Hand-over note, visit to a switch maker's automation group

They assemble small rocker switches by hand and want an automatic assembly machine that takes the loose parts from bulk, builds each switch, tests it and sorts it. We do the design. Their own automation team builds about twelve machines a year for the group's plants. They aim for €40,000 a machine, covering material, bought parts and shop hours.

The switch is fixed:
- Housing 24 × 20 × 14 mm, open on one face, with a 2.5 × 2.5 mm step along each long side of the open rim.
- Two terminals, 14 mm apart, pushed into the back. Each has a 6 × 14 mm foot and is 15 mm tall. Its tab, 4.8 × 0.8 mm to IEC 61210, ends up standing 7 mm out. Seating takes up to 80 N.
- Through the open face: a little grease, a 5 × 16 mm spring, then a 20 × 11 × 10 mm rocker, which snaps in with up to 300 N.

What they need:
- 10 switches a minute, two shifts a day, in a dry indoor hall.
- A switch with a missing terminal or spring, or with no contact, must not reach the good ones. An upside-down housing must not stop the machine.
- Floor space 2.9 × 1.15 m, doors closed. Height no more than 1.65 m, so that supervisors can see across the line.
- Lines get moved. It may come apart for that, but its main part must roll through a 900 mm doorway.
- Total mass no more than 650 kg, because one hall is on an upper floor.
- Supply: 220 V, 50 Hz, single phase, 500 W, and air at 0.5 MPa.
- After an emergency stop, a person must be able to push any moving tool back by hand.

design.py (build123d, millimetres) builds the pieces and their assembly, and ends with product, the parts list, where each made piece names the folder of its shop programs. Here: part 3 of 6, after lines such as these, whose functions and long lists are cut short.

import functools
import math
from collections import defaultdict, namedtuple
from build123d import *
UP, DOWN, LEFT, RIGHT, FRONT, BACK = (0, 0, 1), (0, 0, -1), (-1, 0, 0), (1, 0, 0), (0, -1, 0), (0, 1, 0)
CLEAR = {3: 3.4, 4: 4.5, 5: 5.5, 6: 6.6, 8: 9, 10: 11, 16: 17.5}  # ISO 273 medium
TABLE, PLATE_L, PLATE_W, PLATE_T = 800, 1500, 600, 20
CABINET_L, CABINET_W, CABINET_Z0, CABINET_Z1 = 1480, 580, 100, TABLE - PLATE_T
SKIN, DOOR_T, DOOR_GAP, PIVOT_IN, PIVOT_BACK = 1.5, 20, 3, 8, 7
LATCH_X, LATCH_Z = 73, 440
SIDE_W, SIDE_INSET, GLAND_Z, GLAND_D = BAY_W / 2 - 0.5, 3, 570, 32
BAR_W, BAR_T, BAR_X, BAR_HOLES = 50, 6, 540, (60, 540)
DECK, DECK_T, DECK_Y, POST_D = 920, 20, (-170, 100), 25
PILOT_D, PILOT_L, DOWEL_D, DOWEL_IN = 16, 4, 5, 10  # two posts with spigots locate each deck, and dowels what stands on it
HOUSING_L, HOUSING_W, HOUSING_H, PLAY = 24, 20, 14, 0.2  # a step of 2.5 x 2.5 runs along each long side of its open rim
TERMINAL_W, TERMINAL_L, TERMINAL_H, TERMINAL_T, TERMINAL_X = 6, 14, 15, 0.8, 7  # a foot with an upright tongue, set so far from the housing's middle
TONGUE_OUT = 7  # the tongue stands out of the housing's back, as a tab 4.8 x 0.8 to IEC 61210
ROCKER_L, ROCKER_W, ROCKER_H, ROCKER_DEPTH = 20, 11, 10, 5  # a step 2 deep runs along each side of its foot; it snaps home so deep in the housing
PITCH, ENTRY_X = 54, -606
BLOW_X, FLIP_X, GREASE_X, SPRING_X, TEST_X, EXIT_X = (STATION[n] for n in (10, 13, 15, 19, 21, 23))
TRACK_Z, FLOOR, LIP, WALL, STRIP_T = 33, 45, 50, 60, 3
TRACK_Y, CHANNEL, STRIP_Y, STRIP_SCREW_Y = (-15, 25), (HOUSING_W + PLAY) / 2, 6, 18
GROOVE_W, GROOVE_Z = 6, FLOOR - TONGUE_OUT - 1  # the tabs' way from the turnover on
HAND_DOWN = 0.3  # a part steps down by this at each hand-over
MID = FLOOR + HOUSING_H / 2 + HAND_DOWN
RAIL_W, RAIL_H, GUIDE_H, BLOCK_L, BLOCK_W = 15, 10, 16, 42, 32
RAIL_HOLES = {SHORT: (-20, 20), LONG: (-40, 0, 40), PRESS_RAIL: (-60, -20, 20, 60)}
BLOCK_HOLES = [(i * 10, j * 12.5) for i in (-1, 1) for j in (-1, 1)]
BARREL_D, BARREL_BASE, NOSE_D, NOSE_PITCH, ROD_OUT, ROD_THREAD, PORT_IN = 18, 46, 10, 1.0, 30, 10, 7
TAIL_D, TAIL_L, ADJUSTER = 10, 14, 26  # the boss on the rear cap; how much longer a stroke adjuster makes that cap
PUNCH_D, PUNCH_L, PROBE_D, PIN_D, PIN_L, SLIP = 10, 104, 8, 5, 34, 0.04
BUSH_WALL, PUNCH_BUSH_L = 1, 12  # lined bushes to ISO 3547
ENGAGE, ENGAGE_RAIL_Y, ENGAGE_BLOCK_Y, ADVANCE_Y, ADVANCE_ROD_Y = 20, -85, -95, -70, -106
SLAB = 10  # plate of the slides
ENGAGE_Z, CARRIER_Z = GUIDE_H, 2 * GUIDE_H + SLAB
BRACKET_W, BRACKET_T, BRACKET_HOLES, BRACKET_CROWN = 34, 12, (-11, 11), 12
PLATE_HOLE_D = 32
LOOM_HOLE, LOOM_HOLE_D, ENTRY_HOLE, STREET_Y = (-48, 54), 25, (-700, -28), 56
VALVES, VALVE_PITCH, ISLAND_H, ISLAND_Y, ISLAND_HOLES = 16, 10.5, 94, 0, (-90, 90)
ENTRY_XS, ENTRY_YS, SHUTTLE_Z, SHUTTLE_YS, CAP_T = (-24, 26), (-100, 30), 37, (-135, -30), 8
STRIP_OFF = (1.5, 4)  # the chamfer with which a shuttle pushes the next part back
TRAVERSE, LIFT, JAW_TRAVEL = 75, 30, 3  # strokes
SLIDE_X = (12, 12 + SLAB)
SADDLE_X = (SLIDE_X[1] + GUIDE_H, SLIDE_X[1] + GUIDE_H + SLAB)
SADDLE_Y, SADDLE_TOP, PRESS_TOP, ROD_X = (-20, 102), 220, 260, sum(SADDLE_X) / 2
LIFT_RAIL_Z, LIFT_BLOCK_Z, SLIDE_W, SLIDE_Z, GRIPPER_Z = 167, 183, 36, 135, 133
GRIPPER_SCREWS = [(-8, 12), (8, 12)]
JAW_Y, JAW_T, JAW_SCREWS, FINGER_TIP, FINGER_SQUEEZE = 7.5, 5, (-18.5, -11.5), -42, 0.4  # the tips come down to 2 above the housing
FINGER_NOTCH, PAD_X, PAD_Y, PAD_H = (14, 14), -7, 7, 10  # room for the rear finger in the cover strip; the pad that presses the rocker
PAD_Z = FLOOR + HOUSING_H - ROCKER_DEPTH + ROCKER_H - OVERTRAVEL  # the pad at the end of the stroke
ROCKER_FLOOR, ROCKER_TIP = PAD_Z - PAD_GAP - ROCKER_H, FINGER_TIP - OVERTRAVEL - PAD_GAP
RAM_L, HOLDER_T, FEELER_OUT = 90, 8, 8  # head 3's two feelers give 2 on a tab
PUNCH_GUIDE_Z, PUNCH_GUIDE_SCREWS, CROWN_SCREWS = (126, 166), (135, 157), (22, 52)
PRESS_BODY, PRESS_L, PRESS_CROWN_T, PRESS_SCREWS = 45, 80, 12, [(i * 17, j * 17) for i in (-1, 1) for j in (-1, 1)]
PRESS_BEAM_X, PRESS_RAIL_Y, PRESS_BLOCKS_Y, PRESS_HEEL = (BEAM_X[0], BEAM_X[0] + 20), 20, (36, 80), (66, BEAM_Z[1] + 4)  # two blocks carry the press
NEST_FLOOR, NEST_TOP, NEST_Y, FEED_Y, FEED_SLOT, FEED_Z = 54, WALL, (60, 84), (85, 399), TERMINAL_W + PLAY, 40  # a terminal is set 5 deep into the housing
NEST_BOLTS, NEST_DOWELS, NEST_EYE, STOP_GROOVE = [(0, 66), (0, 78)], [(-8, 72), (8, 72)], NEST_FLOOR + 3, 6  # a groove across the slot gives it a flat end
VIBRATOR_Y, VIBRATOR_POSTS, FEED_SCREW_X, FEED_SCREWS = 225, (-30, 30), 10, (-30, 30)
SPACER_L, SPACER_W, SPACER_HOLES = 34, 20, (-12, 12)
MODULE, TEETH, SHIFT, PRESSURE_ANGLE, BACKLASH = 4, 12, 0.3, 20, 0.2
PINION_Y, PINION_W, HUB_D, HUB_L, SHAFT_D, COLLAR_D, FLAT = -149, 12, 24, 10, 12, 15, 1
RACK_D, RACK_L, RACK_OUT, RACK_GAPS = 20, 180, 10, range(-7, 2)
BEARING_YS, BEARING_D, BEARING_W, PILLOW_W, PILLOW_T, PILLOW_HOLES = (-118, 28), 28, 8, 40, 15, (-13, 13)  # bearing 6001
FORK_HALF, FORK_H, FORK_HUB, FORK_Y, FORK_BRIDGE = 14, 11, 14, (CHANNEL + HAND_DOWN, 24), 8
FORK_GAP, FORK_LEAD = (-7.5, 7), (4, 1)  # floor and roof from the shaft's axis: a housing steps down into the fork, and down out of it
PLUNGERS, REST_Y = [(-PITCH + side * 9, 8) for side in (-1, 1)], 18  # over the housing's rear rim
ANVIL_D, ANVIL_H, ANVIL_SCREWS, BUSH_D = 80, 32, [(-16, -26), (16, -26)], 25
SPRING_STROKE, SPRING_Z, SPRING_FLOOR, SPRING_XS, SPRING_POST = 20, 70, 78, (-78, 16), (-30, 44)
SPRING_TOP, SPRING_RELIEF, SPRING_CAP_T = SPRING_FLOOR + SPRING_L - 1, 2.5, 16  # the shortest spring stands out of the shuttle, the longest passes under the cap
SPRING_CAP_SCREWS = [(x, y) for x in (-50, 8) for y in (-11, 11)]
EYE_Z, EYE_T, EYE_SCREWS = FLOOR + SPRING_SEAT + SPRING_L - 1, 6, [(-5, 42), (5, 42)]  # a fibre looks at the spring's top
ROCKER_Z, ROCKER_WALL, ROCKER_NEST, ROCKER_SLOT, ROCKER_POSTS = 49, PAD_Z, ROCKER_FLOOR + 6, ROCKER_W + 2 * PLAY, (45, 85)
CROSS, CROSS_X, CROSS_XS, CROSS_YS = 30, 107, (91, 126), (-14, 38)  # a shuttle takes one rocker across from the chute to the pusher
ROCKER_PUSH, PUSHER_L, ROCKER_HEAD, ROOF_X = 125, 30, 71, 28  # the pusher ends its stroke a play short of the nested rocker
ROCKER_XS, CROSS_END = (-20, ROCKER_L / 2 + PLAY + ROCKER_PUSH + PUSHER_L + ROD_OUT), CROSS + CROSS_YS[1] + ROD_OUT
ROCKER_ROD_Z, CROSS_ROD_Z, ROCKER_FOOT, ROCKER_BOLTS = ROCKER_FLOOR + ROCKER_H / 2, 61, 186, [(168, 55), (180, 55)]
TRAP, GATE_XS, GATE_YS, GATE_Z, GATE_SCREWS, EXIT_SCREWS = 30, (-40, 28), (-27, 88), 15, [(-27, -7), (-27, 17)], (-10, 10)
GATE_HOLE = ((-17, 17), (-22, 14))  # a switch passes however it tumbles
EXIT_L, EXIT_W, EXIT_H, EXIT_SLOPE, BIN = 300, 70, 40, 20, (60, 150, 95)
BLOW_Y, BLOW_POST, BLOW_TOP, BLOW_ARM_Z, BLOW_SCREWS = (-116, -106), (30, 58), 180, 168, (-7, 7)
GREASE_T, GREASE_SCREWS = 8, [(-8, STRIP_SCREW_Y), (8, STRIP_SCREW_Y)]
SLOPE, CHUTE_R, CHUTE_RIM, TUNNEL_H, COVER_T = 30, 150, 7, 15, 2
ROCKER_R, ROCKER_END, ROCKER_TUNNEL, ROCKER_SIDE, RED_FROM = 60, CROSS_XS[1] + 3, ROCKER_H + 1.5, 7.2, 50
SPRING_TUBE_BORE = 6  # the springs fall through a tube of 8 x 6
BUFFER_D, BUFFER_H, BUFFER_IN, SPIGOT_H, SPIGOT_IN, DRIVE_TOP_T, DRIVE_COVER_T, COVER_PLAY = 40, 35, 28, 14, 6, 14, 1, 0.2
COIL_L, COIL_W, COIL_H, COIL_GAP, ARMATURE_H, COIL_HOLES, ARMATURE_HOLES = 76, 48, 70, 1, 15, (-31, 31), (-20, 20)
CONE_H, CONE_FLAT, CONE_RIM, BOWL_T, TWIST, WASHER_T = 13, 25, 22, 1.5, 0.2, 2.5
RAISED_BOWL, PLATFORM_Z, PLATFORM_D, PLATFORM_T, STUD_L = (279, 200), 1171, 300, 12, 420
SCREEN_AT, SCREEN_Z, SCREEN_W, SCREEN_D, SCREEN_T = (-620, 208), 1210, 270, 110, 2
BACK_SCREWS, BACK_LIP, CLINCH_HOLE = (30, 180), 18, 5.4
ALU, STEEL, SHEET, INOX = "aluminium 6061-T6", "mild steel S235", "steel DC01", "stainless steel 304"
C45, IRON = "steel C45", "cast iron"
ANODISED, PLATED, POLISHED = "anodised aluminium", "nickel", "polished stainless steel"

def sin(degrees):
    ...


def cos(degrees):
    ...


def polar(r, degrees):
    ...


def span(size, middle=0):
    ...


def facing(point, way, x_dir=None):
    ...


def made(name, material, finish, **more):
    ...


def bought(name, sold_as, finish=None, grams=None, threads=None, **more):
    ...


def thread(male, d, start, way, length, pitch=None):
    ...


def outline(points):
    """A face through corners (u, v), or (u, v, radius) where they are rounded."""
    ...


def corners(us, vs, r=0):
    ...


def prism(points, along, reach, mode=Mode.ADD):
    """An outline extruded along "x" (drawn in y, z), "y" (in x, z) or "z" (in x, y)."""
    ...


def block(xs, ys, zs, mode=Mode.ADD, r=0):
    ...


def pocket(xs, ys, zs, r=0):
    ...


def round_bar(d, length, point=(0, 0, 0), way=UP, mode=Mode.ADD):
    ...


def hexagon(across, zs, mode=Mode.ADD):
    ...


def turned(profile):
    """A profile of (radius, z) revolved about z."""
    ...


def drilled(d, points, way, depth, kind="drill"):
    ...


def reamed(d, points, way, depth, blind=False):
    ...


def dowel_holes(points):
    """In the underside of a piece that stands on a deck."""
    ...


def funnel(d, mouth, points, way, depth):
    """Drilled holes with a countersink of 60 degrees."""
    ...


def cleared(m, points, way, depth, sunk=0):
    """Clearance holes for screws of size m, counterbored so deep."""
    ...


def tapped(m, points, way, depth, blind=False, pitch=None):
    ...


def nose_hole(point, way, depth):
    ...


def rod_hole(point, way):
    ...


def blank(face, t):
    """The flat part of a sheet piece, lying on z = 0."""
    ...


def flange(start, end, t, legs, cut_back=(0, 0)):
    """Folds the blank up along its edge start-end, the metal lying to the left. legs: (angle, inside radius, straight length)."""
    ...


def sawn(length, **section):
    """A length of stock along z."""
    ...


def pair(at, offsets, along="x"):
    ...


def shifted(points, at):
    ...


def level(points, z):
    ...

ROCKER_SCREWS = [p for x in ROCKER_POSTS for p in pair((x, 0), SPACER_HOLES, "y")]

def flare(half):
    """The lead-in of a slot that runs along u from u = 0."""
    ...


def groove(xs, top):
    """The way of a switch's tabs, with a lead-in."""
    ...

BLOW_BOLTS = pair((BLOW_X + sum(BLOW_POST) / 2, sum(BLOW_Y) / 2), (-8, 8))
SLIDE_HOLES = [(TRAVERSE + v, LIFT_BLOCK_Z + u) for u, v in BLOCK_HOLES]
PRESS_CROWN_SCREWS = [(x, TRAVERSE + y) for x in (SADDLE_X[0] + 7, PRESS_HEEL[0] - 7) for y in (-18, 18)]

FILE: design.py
@made("Press crown", ALU, ANODISED)
def make_press_crown():
    with BuildPart() as plate:
        block((-45, PRESS_HEEL[0]), span(56, TRAVERSE), (0, PRESS_CROWN_T), r=3)
        drilled(18, [(0, TRAVERSE, PRESS_CROWN_T)], UP, PRESS_CROWN_T)
        tapped(5, level(shifted(PRESS_SCREWS, (0, TRAVERSE)), PRESS_CROWN_T), UP, PRESS_CROWN_T)
        cleared(6, level(PRESS_CROWN_SCREWS, PRESS_CROWN_T), UP, PRESS_CROWN_T)
    return plate.part


def slide(top, lug, m, pad=False):
    under = PAD_Z + LIFT
    with BuildPart() as plate:
        block(SLIDE_X, span(SLIDE_W, TRAVERSE), (SLIDE_Z, top))
        block((-9, SLIDE_X[0]), span(16, TRAVERSE), (top - lug, top))
        if pad:  # it reaches between the fingers, so that the press's force passes the gripper by
            y, leg = TRAVERSE, PAD_Y / 2 + 4
            prism([(y - SLIDE_W / 2, SLIDE_Z), (y - leg, SLIDE_Z, 7), (y - leg, under), (y + leg, under), (y + leg, SLIDE_Z, 7), (y + SLIDE_W / 2, SLIDE_Z), (y, SLIDE_Z + 5)], "x", SLIDE_X)
            block((PAD_X, SLIDE_X[0]), span(PAD_Y, y), (under, under + PAD_H))
        cleared(3, [(SLIDE_X[0], y, z) for y, z in SLIDE_HOLES], LEFT, SLAB, 3.5)
        tapped(4, [(SLIDE_X[0], TRAVERSE + y, GRIPPER_Z + z) for y, z in GRIPPER_SCREWS], LEFT, SLAB)
        tapped(m, [(0, TRAVERSE, top)], UP, lug)
    return plate.part


SLIDE_TOP, PRESS_SLIDE_TOP = SADDLE_TOP + SLAB - ROD_OUT, PRESS_TOP - 20


@made("Lift slide", ALU, ANODISED)
def make_lift_slide():
    return slide(SLIDE_TOP, 14, 5)


@made("Press slide", ALU, ANODISED)
def make_press_slide():
    return slide(PRESS_SLIDE_TOP, 24, 8, pad=True)


@made("Punch guide", ALU, ANODISED)
def make_punch_guide():
    with BuildPart() as guide:
        block((-11, SADDLE_X[0]), span(22), PUNCH_GUIDE_Z)
        reamed(PUNCH_D + 2 * BUSH_WALL, [(0, 0, PUNCH_GUIDE_Z[1])], UP, PUNCH_GUIDE_Z[1] - PUNCH_GUIDE_Z[0])
        tapped(4, [(SADDLE_X[0], 0, z) for z in PUNCH_GUIDE_SCREWS], RIGHT, 12, blind=True)
    return guide.part


FEELERS = [(side * TERMINAL_X, 0) for side in (-1, 1)]


@made("Probe holder", ALU, ANODISED)
def make_probe_holder():
    with BuildPart() as holder:
        block(span(2 * TERMINAL_X + 8), span(12), (0, HOLDER_T), r=2)
        cleared(4, [(0, 0, HOLDER_T)], UP, HOLDER_T)
        tapped(3, level(FEELERS, HOLDER_T), UP, HOLDER_T)
    return holder.part


def finger(grips, low):
    """For a part so thick: the jaws' stroke ends a little inside it."""
    inner, outer, top = JAW_Y + JAW_T, JAW_Y + 2 * JAW_T, JAW_SCREWS[1] + 3.5
    toe, knee = (grips - FINGER_SQUEEZE) / 2 + JAW_TRAVEL, FINGER_TIP + 14
    with BuildPart() as tip:
        prism([(toe, low), (toe + 3.5, low), (outer, knee), (outer, top), (inner, top), (inner, knee, 3), (toe, knee)], "x", span(10))
        cleared(3, [(0, outer, z) for z in JAW_SCREWS], BACK, JAW_T)
    return tip.part


@made("Terminal finger", "wear steel 450 HB", "blackened steel")
def make_terminal_finger():
    return finger(TERMINAL_T, FINGER_TIP)


@made("Rocker finger", "wear steel 450 HB", "blackened steel")
def make_rocker_finger():
    return finger(ROCKER_W, ROCKER_TIP)


@made("Terminal nest", C45, PLATED)
def make_terminal_nest():
    end = TRAVERSE - TERMINAL_L / 2  # the foot stops here, with its tongue under the gripper and in front of the fibre
    with BuildPart() as nest:
        block(span(24), NEST_Y, (0, NEST_TOP))
        pocket(span(FEED_SLOT), (end, NEST_Y[1]), (NEST_FLOOR, NEST_TOP))
        pocket(span(24), (end, end + STOP_GROOVE), (NEST_FLOOR, NEST_TOP))
        tapped(3, [(0, NEST_Y[0], NEST_EYE)], FRONT, end - NEST_Y[0])
        tapped(5, level(NEST_BOLTS, 0), DOWN, 13, blind=True)
        dowel_holes(NEST_DOWELS)
    return nest.part


@made("Feed rail", C45, PLATED)
def make_feed_rail():
    with BuildPart() as rail:
        block((-8, FEED_SCREW_X + 6), FEED_Y, (FEED_Z, NEST_TOP))
        pocket(span(FEED_SLOT), FEED_Y, (NEST_FLOOR, NEST_TOP))
        prism([(x, FEED_Y[1] - y) for y, x in flare(FEED_SLOT / 2)], "z", (NEST_FLOOR, NEST_TOP), Mode.SUBTRACT)
        cleared(4, [(FEED_SCREW_X, VIBRATOR_Y + y, NEST_TOP) for y in FEED_SCREWS], UP, NEST_TOP - FEED_Z)
    return rail.part


@made("Nozzle bracket", ALU, ANODISED)
def make_nozzle_bracket():
    (x0, x1), foot, under = BLOW_POST, ENGAGE_Z + SLAB, BLOW_TOP - 40
    with BuildPart() as plate:
        prism([(x0, foot), (x1, foot), (x1, BLOW_TOP), (-14, BLOW_TOP), (-14, under), (x0, under, 7)], "y", BLOW_Y)
        prism(corners((-10, x0 + 6), span(CLEAR[5], BLOW_ARM_Z), CLEAR[5] / 2), "y", BLOW_Y, Mode.SUBTRACT)
        tapped(5, [(x - BLOW_X, y, foot) for x, y in BLOW_BOLTS], DOWN, 14, blind=True)
    return plate.part


@made("Nozzle arm", ALU, ANODISED)
def make_nozzle_arm():
    with BuildPart() as arm:
        block(span(24), (BLOW_Y[1], 12 - ENGAGE), span(16, BLOW_ARM_Z))
        nose_hole((0, -ENGAGE, BLOW_ARM_Z + 8), UP, 16)
        tapped(5, [(x, BLOW_Y[1], BLOW_ARM_Z) for x in BLOW_SCREWS], FRONT, 13, blind=True)
    return arm.part


@made("Grease holder", ALU, ANODISED)
def make_grease_holder():  # over the first station after the turnover, where the housing lies open
    with BuildPart() as holder:
        block(span(26), (-10, TRACK_Y[1]), (0, GREASE_T), r=2)
        nose_hole((0, 0, GREASE_T), UP, GREASE_T)
        cleared(4, level(GREASE_SCREWS, GREASE_T), UP, GREASE_T)
    return holder.part


# ---------------------------------------------------------------- turnover

def tooth_flank():
    """(radius, half angle) up one flank: the fillet that the hob's rounded tip leaves, then an involute."""
    pitch_r, alpha, nose = MODULE * TEETH / 2, math.radians(PRESSURE_ANGLE), MODULE / 4
    base_r, root_r, tip_r = pitch_r * math.cos(alpha), pitch_r + MODULE * (SHIFT - 1.25), pitch_r + MODULE * (SHIFT + 1)
    half = (MODULE * (math.pi / 2 + 2 * SHIFT * math.tan(alpha)) - BACKLASH) / (2 * pitch_r) + math.tan(alpha) - alpha
    corner, flank = MODULE * (math.pi / 4 - 1.25 * math.tan(alpha)) + BACKLASH / 2 - nose * math.tan(math.pi / 4 - alpha / 2), []
    for normal in (0, 25, 45, 58, 66):
        rolled_by = (pitch_r - root_r - nose) * sin(normal) / cos(normal)
        x, y = rolled_by + nose * sin(normal), root_r + nose * (1 - cos(normal))
        flank.append((math.hypot(x, y), math.pi / TEETH - math.atan2(x, y) + (rolled_by - corner) / pitch_r))
    for r in (base_r + (tip_r - base_r) * k / 5 for k in (0.4, 1, 2, 3, 4, 5)):
        lean = math.acos(base_r / r)
        flank.append((r, half - math.tan(lean) + lean))
    return [(r, math.degrees(angle)) for r, angle in flank]


PINION_D = MODULE * (TEETH + 2 + 2 * SHIFT)
PINION_BLANK = [(SHAFT_D / 2, 0), (PINION_D / 2, 0), (PINION_D / 2, PINION_W), (HUB_D / 2, PINION_W), (HUB_D / 2, PINION_W + HUB_L - 0.5), (HUB_D / 2 - 0.5, PINION_W + HUB_L), (SHAFT_D / 2, PINION_W + HUB_L)]


@made("Pinion", C45, PLATED)
def make_pinion():
    flank, step, edges = tooth_flank(), 360 / TEETH, []
    (root_r, root_a), (tip_r, tip_a) = flank[0], flank[-1]
    for a in (step * k for k in range(TEETH)):
        edges += [Edge.make_spline([Vector(polar(r, a - half)) for r, half in flank]), Edge.make_three_point_arc(*(polar(tip_r, a + d) for d in (-tip_a, 0, tip_a))),
                  Edge.make_spline([Vector(polar(r, a + half)) for r, half in flank[::-1]]), Edge.make_three_point_arc(*(polar(root_r, a + d) for d in (root_a, step / 2, step - root_a)))]
    with BuildPart() as pinion:
        turned([(0, PINION_W), *PINION_BLANK[3:-1], (0, PINION_W + HUB_L)])
        extrude(Face(Wire(edges)), PINION_W, dir=UP)
        reamed(SHAFT_D, [(0, 0, PINION_W + HUB_L)], UP, PINION_W + HUB_L)
        tapped(5, [(0, HUB_D / 2, PINION_W + HUB_L / 2)], BACK, HUB_D / 2 - 4)
    return pinion.part


RACK_Z = CABINET_Z1 + ROD_OUT + RACK_OUT - DECK
RACK_LINE = RACK_D / 2 - MODULE
RACK_PLACES = [MID - RACK_Z + math.pi * MODULE * k for k in RACK_GAPS]


@made("Rack", C45, "blackened steel")
def make_rack():
    def half(x):
        return math.pi * MODULE / 4 + BACKLASH / 2 + (x - RACK_LINE) * math.tan(math.radians(PRESSURE_ANGLE))
    root, out = RACK_LINE - 1.25 * MODULE, RACK_D / 2 + 1
    with BuildPart() as rack:
        sawn(RACK_L, type="round", d=RACK_D)
        for z in RACK_PLACES:
            prism([(root, z - half(root)), (out, z - half(out)), (out, z + half(out)), (root, z + half(root))], "y", span(RACK_D), Mode.SUBTRACT)
        rod_hole((0, 0, 0), DOWN)
    return rack.part


@made("Rack bush", "phosphor bronze", "bronze")
def make_rack_bush():
    bore_r, seat_r = RACK_D / 2 + 0.06, BUSH_D / 2 + 0.03  # pressing closes the bore to a running fit
    with BuildPart() as bush:
        turned([(bore_r, -DECK_T), (seat_r - 0.5, -DECK_T), (seat_r, 1 - DECK_T), (seat_r, 0), (15, 0), (15, 6), (bore_r, 6)])
    return bush.part


SHAFT_YS = (PINION_Y - PINION_W / 2 - HUB_L - 1, BEARING_YS[1] + BEARING_W + 2)


@made("Turnover shaft", C45, "steel")
def make_turnover_shaft():
    (y0, y1), (a, b), r, seat = SHAFT_YS, BEARING_YS, SHAFT_D / 2 - 0.01, SHAFT_D / 2 + 0.005  # slip fit in the pinion, m5 in the bearings
    with BuildPart() as shaft:
        turned([(0, y0), (r - 0.5, y0), (r, y0 + 0.5), (r, a - BEARING_W - 2), (seat, a - BEARING_W - 1), (seat, a), (COLLAR_D / 2, a), (COLLAR_D / 2, b), (seat, b), (seat, y1 - 0.5), (r - 0.5, y1), (0, y1)])
        pocket(span(COLLAR_D), (SHAFT_D / 2 - FLAT, COLLAR_D), (y0, y0 + HUB_L))
        pocket(span(COLLAR_D), (COLLAR_D / 2 - FLAT, COLLAR_D), span(10, sum(FORK_Y) / 2))
    return shaft.part


FORK_SLOT = (-FORK_HALF - PITCH, HOUSING_L / 2 + 0.5 - PITCH)

@made("Turnover fork", C45, PLATED)
def make_turnover_fork():
    (x0, slot_end), x1, (floor, roof), (lead, wider) = FORK_SLOT, FORK_HALF + FORK_BRIDGE - PITCH, FORK_GAP, FORK_LEAD
    front = (-CHANNEL, FORK_Y[0])
    with BuildPart() as fork:
        prism([(x0, -FORK_H), (x1, -FORK_H), (-FORK_HUB, -FORK_HUB), (FORK_HUB, -FORK_HUB, 10), (FORK_HUB, FORK_HUB, 10), (-FORK_HUB, FORK_HUB), (x1, FORK_H), (x0, FORK_H)], "y", FORK_Y)
        block((x0, x1), front, span(2 * FORK_H))
        prism([(x0, floor - wider), (x0 + lead, floor), (x1, floor), (x1, roof), (x0 + lead, roof), (x0, roof + wider)], "y", front, Mode.SUBTRACT)
        prism([(x0, -GROOVE_W / 2), (slot_end, -GROOVE_W / 2, GROOVE_W / 2), (slot_end, GROOVE_W / 2, GROOVE_W / 2), (x0, GROOVE_W / 2)], "z", (0, FORK_H), Mode.SUBTRACT)  # for the tabs
        reamed(COLLAR_D, [(0, FORK_Y[1], 0)], BACK, FORK_Y[1] - FORK_Y[0])
        tapped(4, level(PLUNGERS, FORK_H), UP, FORK_H - roof)
        tapped(5, [(0, sum(FORK_Y) / 2, FORK_HUB)], UP, FORK_HUB - 5)
    return fork.part


@made("Pillow block", ALU, ANODISED)
def make_pillow_block():
    with BuildPart() as pillow:
        prism([(-PILLOW_W / 2, 0), (PILLOW_W / 2, 0), (PILLOW_W / 2, MID + 20, 8), (-PILLOW_W / 2, MID + 20, 8)], "y", span(PILLOW_T))
        drilled(22, [(0, PILLOW_T / 2, MID)], BACK, PILLOW_T)
        drilled(BEARING_D - 0.02, [(0, PILLOW_T / 2, MID)], BACK, BEARING_W, "seat")
        tapped(5, level(pair((0, 0), PILLOW_HOLES), 0), DOWN, 13, blind=True)
        dowel_holes([(0, 0)])
    return pillow.part


@made("Anvil", C45, "blackened steel")
def make_anvil():
    with BuildPart() as anvil:
        turned([(0, 0), (ANVIL_D / 2, 0), (ANVIL_D / 2, ANVIL_H - 1), (ANVIL_D / 2 - 1, ANVIL_H), (FORK_HALF, ANVIL_H), (FORK_HALF, MID - FORK_H), (0, MID - FORK_H)])
        cleared(5, level(ANVIL_SCREWS, ANVIL_H), UP, ANVIL_H, 6)
    return anvil.part


@made("Fork rest", ALU, ANODISED)
def make_fork_rest():
    with BuildPart() as rest:
        block(span(24), span(14), (0, MID - FORK_H))
        tapped(5, level(pair((0, 0), (-6, 6)), 0), DOWN, 13, blind=True)
    return rest.part


# ---------------------------------------------------------------- spring, rocker and exit stations

def spacer(height):
    with BuildPart() as post:
        block(span(SPACER_L), span(SPACER_W), (0, height))
        drilled(6, level(pair((0, 0), SPACER_HOLES), height), UP, height)
    return post.part


@made("Spring post", ALU, ANODISED)
def make_spring_post():
    return spacer(SPRING_Z)


@made("Rocker post", ALU, ANODISED)
def make_rocker_post():
    return spacer(ROCKER_Z)


SPRING_ROD_Z, SPRING_SLOT, SPRING_HOLE = (SPRING_FLOOR + SPRING_TOP) / 2, 12.2, 5.5


@made("Spring block", ALU, ANODISED)
def make_spring_block():
    (x0, x1), (a, b), back = SPRING_XS, span(SPACER_L, SPRING_POST[0]), SPRING_POST[1] + SPACER_W / 2
    with BuildPart() as body:
        prism([(x0, -16), (x1, -16), (x1, 16), (b, 16, 7), (b, back), (a, back), (a, 16, 7), (x0, 16)], "z", (SPRING_Z, SPRING_TOP))
        prism([(x0 + 12, -SPRING_SLOT / 2, 4.5), (x1, -SPRING_SLOT / 2), (x1, SPRING_SLOT / 2), (x0 + 12, SPRING_SLOT / 2, 4.5)], "z", (SPRING_FLOOR, SPRING_TOP), Mode.SUBTRACT)
        drilled(SPRING_HOLE, [(0, 0, SPRING_Z)], DOWN, SPRING_FLOOR - SPRING_Z)
        tapped(4, level(SPRING_CAP_SCREWS, SPRING_TOP), UP, 10, blind=True)
        tapped(5, level(pair(SPRING_POST, SPACER_HOLES), SPRING_Z), DOWN, 13, blind=True)
        nose_hole((x0, 0, SPRING_ROD_Z), LEFT, 13)
    return body.part


@made("Spring shuttle", "brass C360", "brass")
def make_spring_shuttle():
    tail = SPRING_XS[0] + ROD_OUT
    with BuildPart() as shuttle:
        block((tail, 8 - SPRING_STROKE), span(SPRING_SLOT - PLAY), (SPRING_FLOOR, SPRING_TOP - PLAY))
        drilled(SPRING_HOLE, [(-SPRING_STROKE, 0, SPRING_TOP - PLAY)], UP, SPRING_TOP - PLAY - SPRING_FLOOR)
        rod_hole((tail, 0, SPRING_ROD_Z), LEFT)
    return shuttle.part


@made("Spring cap", ALU, ANODISED)
def make_spring_cap():
    with BuildPart() as cap:
        block((SPRING_XS[0] + 20, SPRING_XS[1]), span(32), (0, SPRING_CAP_T))
        pocket((-SPRING_STROKE - 4.5, 4.5), span(9), (0, SPRING_RELIEF), 3)
        cleared(4, level(SPRING_CAP_SCREWS, SPRING_CAP_T), UP, SPRING_CAP_T)
        tapped(NOSE_D, [(-SPRING_STROKE, 0, SPRING_CAP_T)], UP, 7.5, blind=True, pitch=NOSE_PITCH)
        drilled(SPRING_HOLE, [(-SPRING_STROKE, 0, SPRING_RELIEF)], DOWN, 5)
    return cap.part


@made("Sensor plate", ALU, ANODISED)
def make_sensor_plate():
    with BuildPart() as plate:
        block(span(20), (TRACK_Y[1], TRACK_Y[1] + EYE_T), (TRACK_Z + 3, EYE_Z + 4))
        cleared(4, [(x, TRACK_Y[1] + EYE_T, z) for x, z in EYE_SCREWS], BACK, EYE_T)
        tapped(3, [(0, TRACK_Y[1] + EYE_T, EYE_Z)], BACK, EYE_T)
    return plate.part


ROCKER_YS, CROSS_SLOT = (-SPACER_L / 2, CROSS - ROCKER_SIDE), span(ROCKER_L + 2 * PLAY, CROSS_X)


@made("Rocker guide", C45, PLATED)
def make_rocker_guide():
    """The pusher's lane ends in the nest. The chute's lane lies behind it, and the shuttle's slot crosses both."""
    (x0, x1), (y0, y1), (a, b), end, half = ROCKER_XS, ROCKER_YS, CROSS_XS, -ROCKER_L / 2, ROCKER_SLOT / 2
    head, cross_head, cut = x1 - BRACKET_T, CROSS_END - BRACKET_T, (ROCKER_FLOOR, ROCKER_HEAD)
    inlet = [(CROSS_X, -half), (CROSS_SLOT[1] + 1, -half), (b, -ROCKER_SIDE), (ROCKER_END, -ROCKER_SIDE), (ROCKER_END, ROCKER_SIDE + 1), (b, ROCKER_SIDE + 1), (CROSS_SLOT[1] + 1, half), (CROSS_X, half)]
    with BuildPart() as guide:
        prism([(x0, y0), (x1, y0), (x1, y1), (b, y1, ROCKER_END - b), (b, CROSS_END), (a, CROSS_END), (a, -y0, 5), (x0, -y0)], "z", (ROCKER_Z, ROCKER_WALL))
        block((head, x1), ROCKER_YS, (ROCKER_WALL, ROCKER_HEAD))
        block(CROSS_XS, (cross_head, CROSS_END), (ROCKER_WALL, ROCKER_HEAD))
        pocket((x0, ROOF_X), ROCKER_YS, (ROCKER_NEST, ROCKER_WALL))
        prism([(end, -half), (head, -half, 4.5), (head, half, 4.5), (end, half)], "z", cut, Mode.SUBTRACT)
        pocket((end, end + STOP_GROOVE), ROCKER_YS, cut)
        prism([(CROSS_SLOT[0], y0), (CROSS_SLOT[1], y0), (CROSS_SLOT[1], cross_head, 4.5), (CROSS_SLOT[0], cross_head, 4.5)], "z", cut, Mode.SUBTRACT)
        for x, way in zip(CROSS_SLOT, (-1, 1)):
            prism([(x + way * u, v) for u, v in flare(half)], "z", cut, Mode.SUBTRACT)
        prism(shifted(inlet, (0, CROSS)), "z", cut, Mode.SUBTRACT)
        cleared(5, level(ROCKER_SCREWS, ROCKER_WALL), UP, ROCKER_WALL - ROCKER_Z)
        tapped(4, [(x, y1, z) for x, z in ROCKER_BOLTS], BACK, 10, blind=True)
        nose_hole((x1, 0, ROCKER_ROD_Z), RIGHT, BRACKET_T + 2)
        nose_hole((CROSS_X, CROSS_END, CROSS_ROD_Z), BACK, BRACKET_T)
        tapped(3, [(x0, 0, ROCKER_FLOOR + 3)], LEFT, end - x0)
    return guide.part


@made("Rocker roof", INOX, "stainless steel")
def make_rocker_roof():
    with BuildPart() as roof:
        blank(outline(corners((ROOF_X, CROSS_SLOT[0]), span(SPACER_L + 2), 2)), COVER_T)
        cleared(5, level(ROCKER_SCREWS, COVER_T), UP, COVER_T)
    return roof.part


@made("Rocker shuttle", "brass C360", "brass")
def make_rocker_shuttle():  # a bridge over one rocker; its tail holds the queue back
    (x0, x1), half, (deep, long) = span(ROCKER_L, CROSS_X), ROCKER_SLOT / 2 + PLAY, STRIP_OFF
    with BuildPart() as shuttle:
        block((x0, x1), CROSS_YS, (ROCKER_FLOOR, ROCKER_HEAD - 1))
        prism([(x0, -half), (x1 - deep, -half), (x1, -half - deep / 2), (x1, half + long), (x1 - deep, half), (x0, half)], "z", (ROCKER_FLOOR, ROCKER_WALL + HAND_DOWN), Mode.SUBTRACT)
        rod_hole((CROSS_X, CROSS_YS[1], CROSS_ROD_Z), BACK)
    return shuttle.part


@made("Rocker pusher", "brass C360", "brass")
def make_rocker_pusher():
    with BuildPart() as pusher:
        block((-PUSHER_L, 0), span(ROCKER_W), (ROCKER_FLOOR, ROCKER_FLOOR + ROCKER_H))
        rod_hole((0, 0, ROCKER_ROD_Z), RIGHT)
    return pusher.part


TRAP_HALF, TRAP_YS, TRAP_FINGER = 13.8, (-14, 28), 7
STRIPPER_Y, STRIPPER_Z, STRIPPER_T, STRIPPER_SCREWS = (CHANNEL + 0.4, 38), FLOOR + 0.5, 6, [(22, 19), (22, 32)]


@made("Gate block", ALU, ANODISED)
def make_gate_block():
    wall, (hole_xs, hole_ys), side, shelf = GATE_YS[1] - BRACKET_T, GATE_HOLE, TRAP_HALF + 0.4, FLOOR - 0.5
    with BuildPart() as gate:
        block(GATE_XS, GATE_YS, (GATE_Z, TRACK_Z))
        block((side, GATE_XS[1]), (GATE_YS[0], wall), (TRACK_Z, shelf))
        block((side, GATE_XS[1]), (STRIPPER_Y[0], wall), (TRACK_Z, STRIPPER_Z))
        block((-14, GATE_XS[1]), (wall, GATE_YS[1]), (TRACK_Z, FLOOR + 3))
        pocket(hole_xs, hole_ys, (GATE_Z, STRIPPER_Z), 4.5)
        groove((hole_xs[1], GATE_XS[1]), shelf)
        tapped(4, level(STRIPPER_SCREWS, STRIPPER_Z), UP, 9.5, blind=True)
        cleared(5, level(GATE_SCREWS, GATE_Z), DOWN, TRACK_Z - GATE_Z)
        nose_hole((0, GATE_YS[1], (TRACK_Z + FLOOR) / 2), BACK, BRACKET_T)
        tapped(4, [(GATE_XS[1], y, GATE_Z + 14) for y in EXIT_SCREWS], RIGHT, 9, blind=True)
    return gate.part


@made("Stripper", INOX, "stainless steel")
def make_stripper():  # holds a failed switch while the trap is drawn from under it
    with BuildPart() as plate:
        blank(outline(corners((-HOUSING_L / 2, GATE_XS[1]), STRIPPER_Y, 2)), STRIPPER_T)
        cleared(4, level(STRIPPER_SCREWS, STRIPPER_T), UP, STRIPPER_T)
    return plate.part


@made("Trap", C45, PLATED)
def make_trap():  # its finger carries the switch's front, and is drawn back between the tabs
    (y0, y1), finger_x, root = TRAP_YS, TRAP_FINGER / 2, GROOVE_W / 2
    with BuildPart() as trap:
        half = [(finger_x, y0), (finger_x, root, 3), (TRAP_HALF, root), (TRAP_HALF, y1)]
        prism(half + [(-p[0], *p[1:]) for p in half[::-1]], "z", (TRACK_Z, FLOOR - PLAY))
        pocket(span(2 * TRAP_HALF), span(GROOVE_W), (GROOVE_Z, FLOOR))
        rod_hole((0, TRAP_YS[1], (TRACK_Z + FLOOR) / 2), BACK)
    return trap.part


EXIT_T, EXIT_TAB, EXIT_HOLE = 2.5, 20, 14
EXIT_BEND = 2 * EXIT_T


@made("Exit chute", INOX, "stainless steel")
def make_exit_chute():
    ys, t, fold = span(EXIT_W - 2 * EXIT_BEND), EXIT_T, 90 - EXIT_SLOPE
    out, up = Vector(-sin(fold), 0, -cos(fold)), Vector(-cos(fold), 0, sin(fold))
    root = Vector(0, 0, EXIT_BEND) + out * EXIT_BEND
    with BuildPart() as chute:
        blank(outline(corners((0, EXIT_L), ys)), t)
        flange((0, ys[0]), (EXIT_L, ys[0]), t, [(90, t, EXIT_H - EXIT_BEND)], (0, 45))
        flange((EXIT_L, ys[1]), (0, ys[1]), t, [(90, t, EXIT_H - EXIT_BEND)], (45, 0))
        flange((0, ys[1]), (0, ys[0]), t, [(fold, t, EXIT_TAB)])
        cleared(4, [root + up * EXIT_HOLE + Vector(0, y, 0) for y in EXIT_SCREWS], out, t)
    return chute.part


@made("Reject bin", INOX, POLISHED)
def make_reject_bin():
    w, length, h = BIN
    xs, ys, leg = span(w), span(length - 4 * BOWL_T), [(90, BOWL_T, h - 2 * BOWL_T)]
    with BuildPart() as pan:
        blank(outline(corners(xs, ys)), BOWL_T)
        flange((xs[0], ys[0]), (xs[1], ys[0]), BOWL_T, leg)
        flange((xs[1], ys[1]), (xs[0], ys[1]), BOWL_T, leg)
    return pan.part


@made("Bin side", INOX, POLISHED)
def make_bin_side():
    _, length, h = BIN
    with BuildPart() as side:
        blank(outline([(-length / 2, 0, 2 * BOWL_T), (length / 2, 0, 2 * BOWL_T), (length / 2, h), (-length / 2, h)]), BOWL_T)
    return side.part


# ---------------------------------------------------------------- bought parts

HEADS = {3: (5.5, 2.5), 4: (7, 3), 5: (8.5, 4), 6: (10, 5), 8: (13, 6), 10: (16, 8)}  # ISO 4762: head and key
NUTS = {6: (10, 5.2), 16: (24, 14.8)}  # ISO 4032: across flats, height


@functools.cache
def cap_screw(m, length):
    @bought(f"Screw M{m}x{length}", f"ISO4762 M{m}x{length}")
    def make_cap_screw():
        with BuildPart() as screw:
            turned([(0, -length), (m / 2, -length), (m / 2, 0), (HEADS[m][0] / 2, 0), (HEADS[m][0] / 2, m), (0, m)])
            hexagon(HEADS[m][1], (0.45 * m, m), Mode.SUBTRACT)
        return screw.part
    return make_cap_screw


@bought("Button screw M4x8", "ISO7380 M4x8")
def make_button_screw():
    with BuildPart() as screw:
        turned([(0, -8), (2, -8), (2, 0), (3.8, 0), (3.8, 0.4), (2, 2.2), (0, 2.2)])
        hexagon(2.5, (0.9, 2.2), Mode.SUBTRACT)
    return screw.part


@bought("Button screw M6x12", "ISO7380 M6x12")
def make_rim_screw():
    with BuildPart() as screw:
        turned([(0, -12), (3, -12), (3, 0), (5.25, 0), (5.25, 0.5), (2.6, 3.3), (0, 3.3)])
        hexagon(4, (1.2, 3.3), Mode.SUBTRACT)
    return screw.part


@bought("Bowl washer", "large washer ISO 7093 M10, 30 x 2.5", "stainless steel", 12)
def make_bowl_washer():
    with BuildPart() as washer:
        turned(corners((5.25, 15), (0, WASHER_T)))
    return washer.part


@bought("Set screw M5x8", "ISO4026 M5x8")
def make_set_screw():
    with BuildPart() as screw:
        round_bar(5, 8, way=DOWN)
        hexagon(2.5, (-3, 0), Mode.SUBTRACT)
    return screw.part


@bought("Ball plunger", "spring plunger M4x9 with ball, stroke 0.8, 6 to 14 N, with locking patch", "blackened steel", 1, [thread(True, 4, (0, 0, 0), UP, 9)])
def make_ball_plunger():
    with BuildPart() as plunger_body:
        turned([(0, -0.8), (0.6, -0.65), (1.15, 0), (2, 0), (2, 9), (0, 9)])
        hexagon(2, (7, 9), Mode.SUBTRACT)
    return plunger_body.part


@bought("Drag plunger", "light spring plunger M6x16 with plastic ball, stroke 0.8, 1.5 to 3 N, with locking patch", "stainless steel", 2, [thread(True, 6, (0, 0, 0), UP, 16)])
def make_drag_plunger():
    with BuildPart() as plunger_body:
        turned([(0, -0.8), (0.8, -0.65), (1.5, 0), (3, 0), (3, 16), (0, 16)])
        hexagon(3, (13, 16), Mode.SUBTRACT)
    return plunger_body.part


@bought("Test contact", "insulated spring contact M4 with ball tip, stroke 1, 1 N, 24 V", "brass", 3, [thread(True, 4, (0, 0, 0), DOWN, 7)])
def make_test_contact():  # its ball lies 0.4 in a tab's way
    reach = TRACK_Y[1]
    with BuildPart() as contact:
        turned([(0, -reach), (0.7, 0.2 - reach), (1.2, 1 - reach), (1.45, 1.2 - reach), (1.45, -7), (2, -7), (2, 0), (2, 10), (0, 10)])
        hexagon(7, (0, 3))
    return contact.part


FEELER_TOP = HOLDER_T + 5


@bought("Feeler", "sprung switch probe M3, stroke 4, 3 N, closes after 1 mm, 24 V", "brass", 1, [thread(True, 3, (0, 0, 0), UP, HOLDER_T)])
def make_feeler():
    with BuildPart() as probe:
        turned([(0, -FEELER_OUT), (1.5, -FEELER_OUT), (1.5, 2 - FEELER_OUT), (0.9, 2 - FEELER_OUT), (0.9, 0), (1.5, 0), (1.5, FEELER_TOP), (0, FEELER_TOP)])
    return probe.part


def lined_bush(name, d, length):
    @bought(name, f"wrapped steel bush with PTFE lining, ISO 3547, {d}x{d + 2 * BUSH_WALL}x{length}", "steel", round(0.025 * (d + BUSH_WALL) * BUSH_WALL * length, 1))
    def make_bush():
        with BuildPart() as bush:
            turned(corners((d / 2 + 0.01, d / 2 + BUSH_WALL), (0, length)))
        return bush.part
    return make_bush


make_probe_bush, make_punch_bush = lined_bush("Probe bush", PROBE_D, CAP_T), lined_bush("Punch bush", PUNCH_D, PUNCH_BUSH_L)


def hexagon_nut(name, m):
    @bought(name, f"ISO4032 M{m}")
    def make_hexagon_nut():
        with BuildPart() as nut:
            hexagon(NUTS[m][0], (0, NUTS[m][1]))
            round_bar(m, NUTS[m][1], mode=Mode.SUBTRACT)
        return nut.part
    return make_hexagon_nut


make_nut, make_earth_nut = hexagon_nut("Nut M16", 16), hexagon_nut("Earth nut", 6)


def plain_bar(name, sold_as, d, length, way=UP):
    @bought(name, sold_as)
    def make_bar():
        with BuildPart() as bar:
            round_bar(d, length, way=way)
        return bar.part
    return make_bar


make_stud = plain_bar("Platform rod", f"ROD M16x{STUD_L}", 16, STUD_L, DOWN)
make_dowel = plain_bar("Dowel", "ISO2338 6x30", 6, 30)
make_deck_dowel = plain_bar("Deck dowel", f"ISO2338 {DOWEL_D}x20", DOWEL_D, 20)
make_track_dowel = plain_bar("Track dowel", f"ISO2338 {DOWEL_D}x50", DOWEL_D, 50)


@bought("Hinge pin", "coiled spring pin ISO 8750 6x50", "blackened steel", 7)
def make_hinge_pin():
    with BuildPart() as pin:
        turned(corners((1.9, 3), (0, 50)))
    return pin.part


@bought("Clinch nut", "CLINCH M4")
def make_clinch_nut():
    with BuildPart() as nut:
        turned([(2, -0.9), (CLINCH_HOLE / 2, -0.9), (CLINCH_HOLE / 2, 0), (3.95, 0), (3.95, 2), (2, 2)])
    return nut.part


@bought("Stay rivet", "RIVET 4x5")
def make_stay_rivet():
    with BuildPart() as rivet:
        turned([(0, -7.4), (2.2, -6.7), (3.5, -5), (2, -5), (2, 0), (3.5, 0), (2.2, 1.7), (0, 2.4)])
    return rivet.part


def bearing_ring(name, inside, outside):
    @bought(name, "BEARING 6001")
    def make_ring():
        with BuildPart() as ring:
            turned(corners((inside / 2, outside / 2), (0, BEARING_W)))
        return ring.part
    return make_ring


make_inner_ring, make_outer_ring = bearing_ring("Bearing inner ring", SHAFT_D, 17.1), bearing_ring("Bearing outer ring", 17.3, BEARING_D)
PORT_SEAT = 8


def port_places(stroke):
    return -PORT_IN, PORT_IN - BARREL_BASE - stroke


@functools.cache
def barrel(stroke, adjuster=0, keyed=False):
    """Its nose points along z from the shoulder at z = 0, its ports along x."""
    ports = [thread(False, 5, (PORT_SEAT, 0, z), LEFT, 4.5) for z in port_places(stroke + adjuster)]
    sold_as = f"double-acting air cylinder, bore 16, stroke {stroke}, magnet piston" + ", stroke adjuster" * bool(adjuster) + ", non-rotating rod" * keyed

    @bought(f"Cylinder 16x{stroke}" + " adjustable" * bool(adjuster) + " keyed" * keyed, sold_as, "stainless steel", 48 + stroke // 3 + adjuster, [thread(True, NOSE_D, (0, 0, 0), UP, 8, NOSE_PITCH), *ports])
    def make_barrel():
        end, r = -BARREL_BASE - stroke, BARREL_D / 2
        cap = end - adjuster
        with BuildPart() as body:
            turned([(0, cap - TAIL_L), (TAIL_D / 2, cap - TAIL_L), (TAIL_D / 2, cap), (r, cap), (r, end + 14), (r - 0.5, end + 14.5), (r, end + 15), (r, -15), (r - 0.5, -14.5), (r, -14), (r, 0), (NOSE_D / 2, 0), (NOSE_D / 2, 8), (3.05, 8), (3.05, -14), (8, -14), (8, end + 14), (0, end + 14)])
            for z in port_places(stroke + adjuster):
                pocket((PORT_SEAT, r), span(BARREL_D), span(14, z))
                round_bar(5, 4.5, (PORT_SEAT, 0, z), LEFT, Mode.SUBTRACT)
        return body.part
    return make_barrel


@functools.cache
def rod(stroke, adjuster=0, keyed=False):
    """Piston and rod, drawn in."""
    @bought(f"Piston rod 16x{stroke}" + " adjustable" * bool(adjuster) + " keyed" * keyed, barrel(stroke, adjuster, keyed).entry["bought"], "chrome", 20 + stroke // 4, [thread(True, 5, (0, 0, ROD_OUT), UP, ROD_THREAD)])
    def make_rod():
        end = 14 - BARREL_BASE - stroke
        with BuildPart() as body:
            turned([(0, end), (7.95, end), (7.95, end + 18), (3, end + 18), (3, ROD_OUT), (2.5, ROD_OUT), (2.5, ROD_OUT + ROD_THREAD), (0, ROD_OUT + ROD_THREAD)])
        return body.part
    return make_rod


PRESS_PORTS = (12, PRESS_L - 12)
PRESS_NAME = "compact air cylinder, bore 32, stroke 30, with an M8 stud and two reed switches in its slots"


@bought("Press cylinder", PRESS_NAME, "aluminium", 290, [thread(False, 5, (PRESS_BODY / 2, 0, z), LEFT, 4.5) for z in PRESS_PORTS])
def make_press_cylinder():
    with BuildPart() as body:
        block(span(PRESS_BODY), span(PRESS_BODY), (0, PRESS_L), r=5)
        for y in (-PRESS_BODY / 2, PRESS_BODY / 2):
            for x in (-6, 6):
                pocket(span(4, x), span(7, y), (0, PRESS_L))
        round_bar(16.1, 16, mode=Mode.SUBTRACT)
        round_bar(32, LIFT + 20, (0, 0, 16), mode=Mode.SUBTRACT)
        cleared(5, level(PRESS_SCREWS, PRESS_L), UP, PRESS_L, 0)
        drilled(5, [(PRESS_BODY / 2, 0, z) for z in PRESS_PORTS], RIGHT, 4.5)
    return body.part


PRESS_ROD = PRESS_SLIDE_TOP - PRESS_TOP - PRESS_CROWN_T


@bought("Press rod", PRESS_NAME, "chrome", 150, [thread(True, 8, (0, 0, PRESS_ROD), DOWN, 16)])
def make_press_rod():
    with BuildPart() as body:
        turned([(0, PRESS_ROD - 16), (4, PRESS_ROD - 16), (4, PRESS_ROD), (8, PRESS_ROD), (8, LIFT + 16), (15.95, LIFT + 16), (15.95, LIFT + 36), (0, LIFT + 36)])
    return body.part


SOCKET = (17, 0, 9)  # where the tube leaves a throttle, along x


@bought("Throttle", "meter-out throttle elbow, M5 to 4 mm tube", "black plastic", 7, [thread(True, 5, (0, 0, 0), DOWN, 3.5)])
def make_throttle():
    with BuildPart() as body:
        turned([(0, -3.5), (2.5, -3.5), (2.5, 0), (4, 0), (4, 4), (4.8, 4), (4.8, 14), (3.5, 14), (3.5, 17), (1.5, 17), (1.5, 22), (3, 22), (3, 26), (0, 26)])
        round_bar(8.6, SOCKET[0], (0, 0, SOCKET[2]), RIGHT)
    return body.part


SWITCH_L, SWITCH_X = 18, -12.5


@bought("Reed switch", "cylinder reed switch 24 V with clamp band", "black plastic", 9)
def make_reed_switch():
    with BuildPart() as body:
        turned(corners((BARREL_D / 2, BARREL_D / 2 + 0.8), span(5)))
        block((SWITCH_X - 3.4, SWITCH_X + 3.4), span(7), (-3, SWITCH_L - 3))
    return body.part


@bought("Shock absorber", "shock absorber M10x1, stroke 5, with stop collar and lock nut", "blackened steel", 25, [thread(True, NOSE_D, (0, 0, -5), DOWN, 45, NOSE_PITCH)])
def make_shock_absorber():
    """Its stop face, at z = 0, looks along z."""
    with BuildPart() as body:
        turned([(0, -50), (NOSE_D / 2, -50), (NOSE_D / 2, -5), (4, -5), (4, 0), (0, 0)])
        hexagon(14, (-21, -17))
    return body.part


def guide_section(gap):
    half, top = RAIL_W / 2 + gap, RAIL_H + gap
    side = [(half, 0), (half, 6 + gap), (half - 1, 6.5 + gap), (half - 1, 8 - gap), (half, 8.5 - gap), (half, top)]
    return side + [(-y, z) for y, z in side[::-1]]


@functools.cache
def guide_rail(length):
    @bought(f"Guide rail {length}", f"miniature ball guide MGN15C, rail {length} long", "steel", round(1.06 * length))
    def make_guide_rail():
        with BuildPart() as rail:
            prism(guide_section(0), "x", span(length))
            cleared(3, [(x, 0, RAIL_H) for x in RAIL_HOLES[length]], UP, RAIL_H, 4.5)
        return rail.part
    return make_guide_rail


@functools.cache
def guide_block(length):
    @bought(f"Guide block {length}", guide_rail(length).entry["bought"], "steel", 59, [thread(False, 3, (x, y, GUIDE_H), DOWN, 4.5) for x, y in BLOCK_HOLES])
    def make_guide_block():
        with BuildPart() as body:
            block(span(BLOCK_L - 2 * WIPER_T), span(BLOCK_W), (4, GUIDE_H))
            prism(guide_section(0.03), "x", span(BLOCK_L), Mode.SUBTRACT)
            drilled(3, level(BLOCK_HOLES, GUIDE_H), UP, 4.5)
        return body.part
    return make_guide_block


WIPER_T = 4


@functools.cache
def guide_wiper(length):
    @bought(f"Guide wiper {length}", guide_rail(length).entry["bought"], "#a01c28 plastic", 2)
    def make_guide_wiper():
        with BuildPart() as body:
            block(span(WIPER_T), span(BLOCK_W - 1), (4, GUIDE_H - 0.5))
            prism(guide_section(0.1), "x", span(BLOCK_L), Mode.SUBTRACT)
        return body.part
    return make_guide_wiper


GRIPPER_NAME, GRIPPER_PORTS = "parallel gripper air cylinder, bore 16, stroke 6, with two push-in ports", (22, 34)


@bought("Gripper", GRIPPER_NAME, "aluminium", 95)
def make_gripper():
    with BuildPart() as body:
        block(span(24), span(31), (0, 42), r=2)
        block(span(14), span(40), (-7, 0))
        pocket(span(10), span(40), (-4.5, -1.5))
        pocket(span(8), span(40), (-7, -4))
        for y in (-4, 4):
            pocket((-12, -9), span(2.5, y), (20, 42))
        cleared(4, [(-12, y, z) for y, z in GRIPPER_SCREWS], LEFT, 24, 3)
        for y, z in zip((-9, 9), GRIPPER_PORTS):
            round_bar(8, 9, (-12, y, z), LEFT)
    return body.part


@bought("Gripper jaw", GRIPPER_NAME, "steel", 10, [thread(False, 3, (0, JAW_Y + JAW_T, z), FRONT, JAW_T) for z in JAW_SCREWS])
def make_gripper_jaw():
    with BuildPart() as jaw:
        block(span(9.9), (JAW_Y - 4.5, JAW_Y + 9), (-4.45, -1.55))
        block(span(7.9), (JAW_Y, JAW_Y + JAW_T), (-22, -4))
        drilled(3, [(0, JAW_Y + JAW_T, z) for z in JAW_SCREWS], BACK, JAW_T)
    return jaw.part


@bought("Fibre sensor", "reflective fibre sensor head M3", "brass", 1.2, [thread(True, 3, (0, 0, 0), DOWN, 7)])
def make_fibre_sensor():
    with BuildPart() as head:
        round_bar(3, 17, (0, 0, -7))
        hexagon(5.5, (0, 2.4))
    return head.part


@bought("Tube fitting", "straight push-in fitting, M10x1 to 8 x 6 tube, full bore, with a coned mouth", "brass", 12, [thread(True, NOSE_D, (0, 0, 0), DOWN, 7, NOSE_PITCH)])
def make_tube_fitting():
    with BuildPart() as fitting:
        round_bar(NOSE_D, 7, way=DOWN)
        hexagon(14, (0, 8))
        round_bar(13, 18)
        funnel(SPRING_TUBE_BORE, 8, [(0, 0, -7)], DOWN, 25)
    return fitting.part


BLOW_PORTS, GREASE_PORTS, GREASE_H = (14, 36), (-9, 9), 20


@bought("Blow-off valve", "air-operated blow-off valve with throttle and needle nozzle", "aluminium", 130, [thread(True, NOSE_D, (0, 0, 0), DOWN, 14, NOSE_PITCH)])
def make_blow_off_valve():  # clears the shavings that the terminals raise; its needle passes 3 over their tongues
    with BuildPart() as valve:
        block((-10, 46), span(18), (0, 22), r=2)
        round_bar(NOSE_D, 14, way=DOWN)
        round_bar(3, BLOW_ARM_Z + 8 - (FLOOR + HOUSING_H + TONGUE_OUT + 3), way=DOWN)
        for x in (0, *BLOW_PORTS):
            round_bar(8, 14, (x, 0, 22))
    return valve.part


@bought("Grease valve", "air-operated grease jet valve, shots of 1 to 10 mg", "aluminium", 40, [thread(True, NOSE_D, (0, 0, 0), DOWN, GREASE_T, NOSE_PITCH)])
def make_grease_valve():
    with BuildPart() as valve:
        block(span(28), span(16), (0, GREASE_H), r=2)
        round_bar(NOSE_D, GREASE_T, way=DOWN)
        round_bar(3, GREASE_T + 2, way=DOWN)
        for x in (0, *GREASE_PORTS):
            round_bar(8, 8, (x, 8, GREASE_H - 6), BACK)
    return valve.part


VALVE_XS = [VALVE_PITCH * (k - (VALVES - 1) / 2) for k in range(VALVES)]
ISLAND_ROWS, ISLAND_HALF, MANIFOLD_H, INPUTS_H = (-16, -28, -46, -58), 25, 36, 68
SOCKETS_Y = ISLAND_Y + ISLAND_HALF + 6


@bought("Valve island", "valve island, 16 x 5/2 solenoid valves 24 V 0.35 W, 32 sensor sockets, multipole plug", "#2c2e33 plastic", 1400)
def make_valve_island():
    with BuildPart() as island:
        block(span(ISLAND_HOLES[1] * 2 + 12), span(2 * ISLAND_HALF), (-8, 0))
        block(span(VALVES * VALVE_PITCH), (6 - ISLAND_HALF, ISLAND_HALF), (-MANIFOLD_H, -8))
        for x in VALVE_XS:
            block(span(VALVE_PITCH - 1, x), (-ISLAND_HALF, ISLAND_HALF - 12), (-ISLAND_H, -MANIFOLD_H))
        block(span(VALVES * VALVE_PITCH), (ISLAND_HALF - 12, ISLAND_HALF), (-INPUTS_H, -MANIFOLD_H))
        with Locations(*[facing((x, ISLAND_HALF, z), BACK) for x in VALVE_XS for z in ISLAND_ROWS]):
            Cylinder(4.5, 6, align=(Align.CENTER, Align.CENTER, Align.MIN))
        cleared(5, [(x, 0, -8) for x in ISLAND_HOLES], DOWN, 8)
    return island.part


VIBRATOR_H = DECK_T + FEED_Z


@bought("Straight vibrator", "linear vibratory feeder drive 220 V 15 W", "#3a3d42 paint", 1100,
        [thread(False, 4, (FEED_SCREW_X, y, VIBRATOR_H), DOWN, 8) for y in FEED_SCREWS])
def make_straight_vibrator():
    with BuildPart() as drive:
        block(span(2 * VIBRATOR_POSTS[1] + 24), span(84), (0, 10), r=3)
        prism([(-38, 10), (28, 10), (38, VIBRATOR_H - 10), (-28, VIBRATOR_H - 10)], "x", span(40))
        block(span(40), span(80), (VIBRATOR_H - 10, VIBRATOR_H))
        cleared(8, [(x, 0, 10) for x in VIBRATOR_POSTS], UP, 10)
        drilled(4, [(FEED_SCREW_X, y, VIBRATOR_H) for y in FEED_SCREWS], UP, 8)
    return drive.part


MAGNET_NAME = "feeder electromagnet 220 V 60 W with armature"


@bought("Feeder coil", MAGNET_NAME, "#6b4a2a plastic", 1100)
def make_feeder_coil():
    with BuildPart() as coil:
        block(span(COIL_L), span(COIL_W - 12), (0, 8))
        block(span(48), span(COIL_W + 8), (14, COIL_H - 8), r=6)
        block(span(44), span(30), (8, COIL_H))
        cleared(6, [(x, 0, 8) for x in COIL_HOLES], UP, 8)
    return coil.part


@bought("Armature", MAGNET_NAME, "steel", 220)
def make_armature():
    with BuildPart() as armature:
        block(span(58), span(32), (0, ARMATURE_H))
        cleared(6, [(x, 0, 0) for x in ARMATURE_HOLES], DOWN, ARMATURE_H, 6.5)
    return armature.part


@bought("Rubber buffer", "rubber buffer 40x35, stud M8 and bush M8", "black rubber", 75, [thread(True, 8, (0, 0, BUFFER_H), UP, 15), thread(False, 8, (0, 0, 0), UP, 12)])
def make_rubber_buffer():
    with BuildPart() as buffer:
        turned([(0, 12), (4, 12), (4, 0), (BUFFER_D / 2, 0), (BUFFER_D / 2, BUFFER_H), (4, BUFFER_H), (4, BUFFER_H + 15), (0, BUFFER_H + 15)])
    return buffer.part


@bought("Levelling foot", "levelling foot M16x90, base 60", "zinc steel", 260, [thread(True, 16, (0, 0, 32), UP, 88)])
def make_levelling_foot():
    with BuildPart() as foot:
        turned([(0, 0), (30, 0), (30, 8), (12, 20), (8, 20), (8, 120), (0, 120)])
        hexagon(19, (20, 32))
    return foot.part


CASTOR_NAME, CASTOR_AXLE = "swivel castor 63, stem M12x15", (18, 0, -48)


@bought("Castor fork", CASTOR_NAME, "zinc steel", 260, [thread(True, 12, (0, 0, 0), UP, 15)])
def make_castor_fork():
    with BuildPart() as fork:
        turned([(0, -14), (24, -14), (24, 0), (6, 0), (6, 15), (0, 15)])
        for ys in ((-16, -13), (13, 16)):
            prism([(-17, -14), (17, -14), (28, -57, 4), (8, -57, 4)], "y", ys)
        round_bar(8, 32, (CASTOR_AXLE[0], -16, CASTOR_AXLE[2]), BACK)
    return fork.part


@bought("Castor wheel", CASTOR_NAME, "black plastic", 110)
def make_castor_wheel():
    with BuildPart() as wheel:
        round_bar(63, 25, (CASTOR_AXLE[0], -12.5, CASTOR_AXLE[2]), BACK)
        round_bar(8.1, 25, (CASTOR_AXLE[0], -12.5, CASTOR_AXLE[2]), BACK, Mode.SUBTRACT)
    return wheel.part


LOCK_NAME, CAM_Z = "cabinet lock with flush swing handle 88x28", -DOOR_T - BAR_T - 0.2


@bought("Door lock", LOCK_NAME, "chrome", 110, [thread(True, 19, (0, 0, -SKIN), DOWN, 12, 1)])
def make_door_lock():
    with BuildPart() as lock:
        block(span(28), span(88), (0, 9), r=9)
        pocket(span(18), (-12, 36), (7.5, 9), 4)
        round_bar(14, 10.5, (0, -27, 0))
        round_bar(19, 16, way=DOWN)
        round_bar(8, -CAM_Z, way=DOWN)
    return lock.part


@bought("Lock nut", LOCK_NAME, "zinc steel", 8, [thread(False, 19, (0, 0, 0), DOWN, 4, 1)])
def make_lock_nut():
    with BuildPart() as nut:
        hexagon(24, (-4, 0))
        round_bar(19, 4, way=DOWN, mode=Mode.SUBTRACT)
    return nut.part


@bought("Lock cam", LOCK_NAME, "zinc steel", 25)
def make_lock_cam():
    with BuildPart() as cam:
        block((10 - LATCH_X, 10), span(18), (CAM_Z - 3, CAM_Z), r=6)
    return cam.part


@bought("Door magnet", "pot magnet 16 with stud M6", "zinc steel", 12, [thread(True, 6, (0, 0, 0), DOWN, BAR_T)])
def make_door_magnet():
    with BuildPart() as magnet:
        turned([(0, -BAR_T), (3, -BAR_T), (3, 0), (8, 0), (8, DOOR_T - SKIN), (0, DOOR_T - SKIN)])
    return magnet.part

def grommet(name, hole, wall, bore_d, skin=False):
    """skin: it is closed by a membrane, which is pierced for a line of bore_d."""
    @bought(name, f"rubber {'membrane ' * skin}grommet for a {hole} mm hole", "black rubber", 3, material="rubber")
    def make_grommet():
        inside = [(bore_d / 2, 0), (hole / 2 - 1.5, 0), (hole / 2 - 1.5, -wall - 1.5)] if skin else [(bore_d / 2, -wall - 1.5)]
        with BuildPart() as ring:
            turned([*inside, (hole / 2 + 0.6, -wall - 1.5), (hole / 2 + 0.6, -wall), (hole / 2, -wall), (hole / 2, 0), (hole / 2 + 3, 0), (hole / 2 + 3, 2), (bore_d / 2, 2)])
        return ring.part
    return make_grommet


TUBE_D, LEAD_D, FIBRE_D, FLEX_D, HOSE_D, LOOM_D = 4, 2.5, 2.2, 6, 8, 12
make_wall_grommet = grommet("Wall grommet", GLAND_D, SKIN, HOSE_D, skin=True)
make_screen_grommet = grommet("Screen grommet", 24, SCREEN_T, 20)
make_plate_grommet = grommet("Plate grommet", PLATE_HOLE_D, PLATE_T, PLATE_HOLE_D - 3)
make_fibre_grommet = grommet("Fibre grommet", PLATE_HOLE_D, PLATE_T, FIBRE_D, skin=True)
make_tube_grommet = grommet("Tube grommet", PLATE_HOLE_D, PLATE_T, TUBE_D, skin=True)
make_deck_grommet = grommet("Deck grommet", LOOM_HOLE_D, DECK_T, LOOM_HOLE_D - 3)
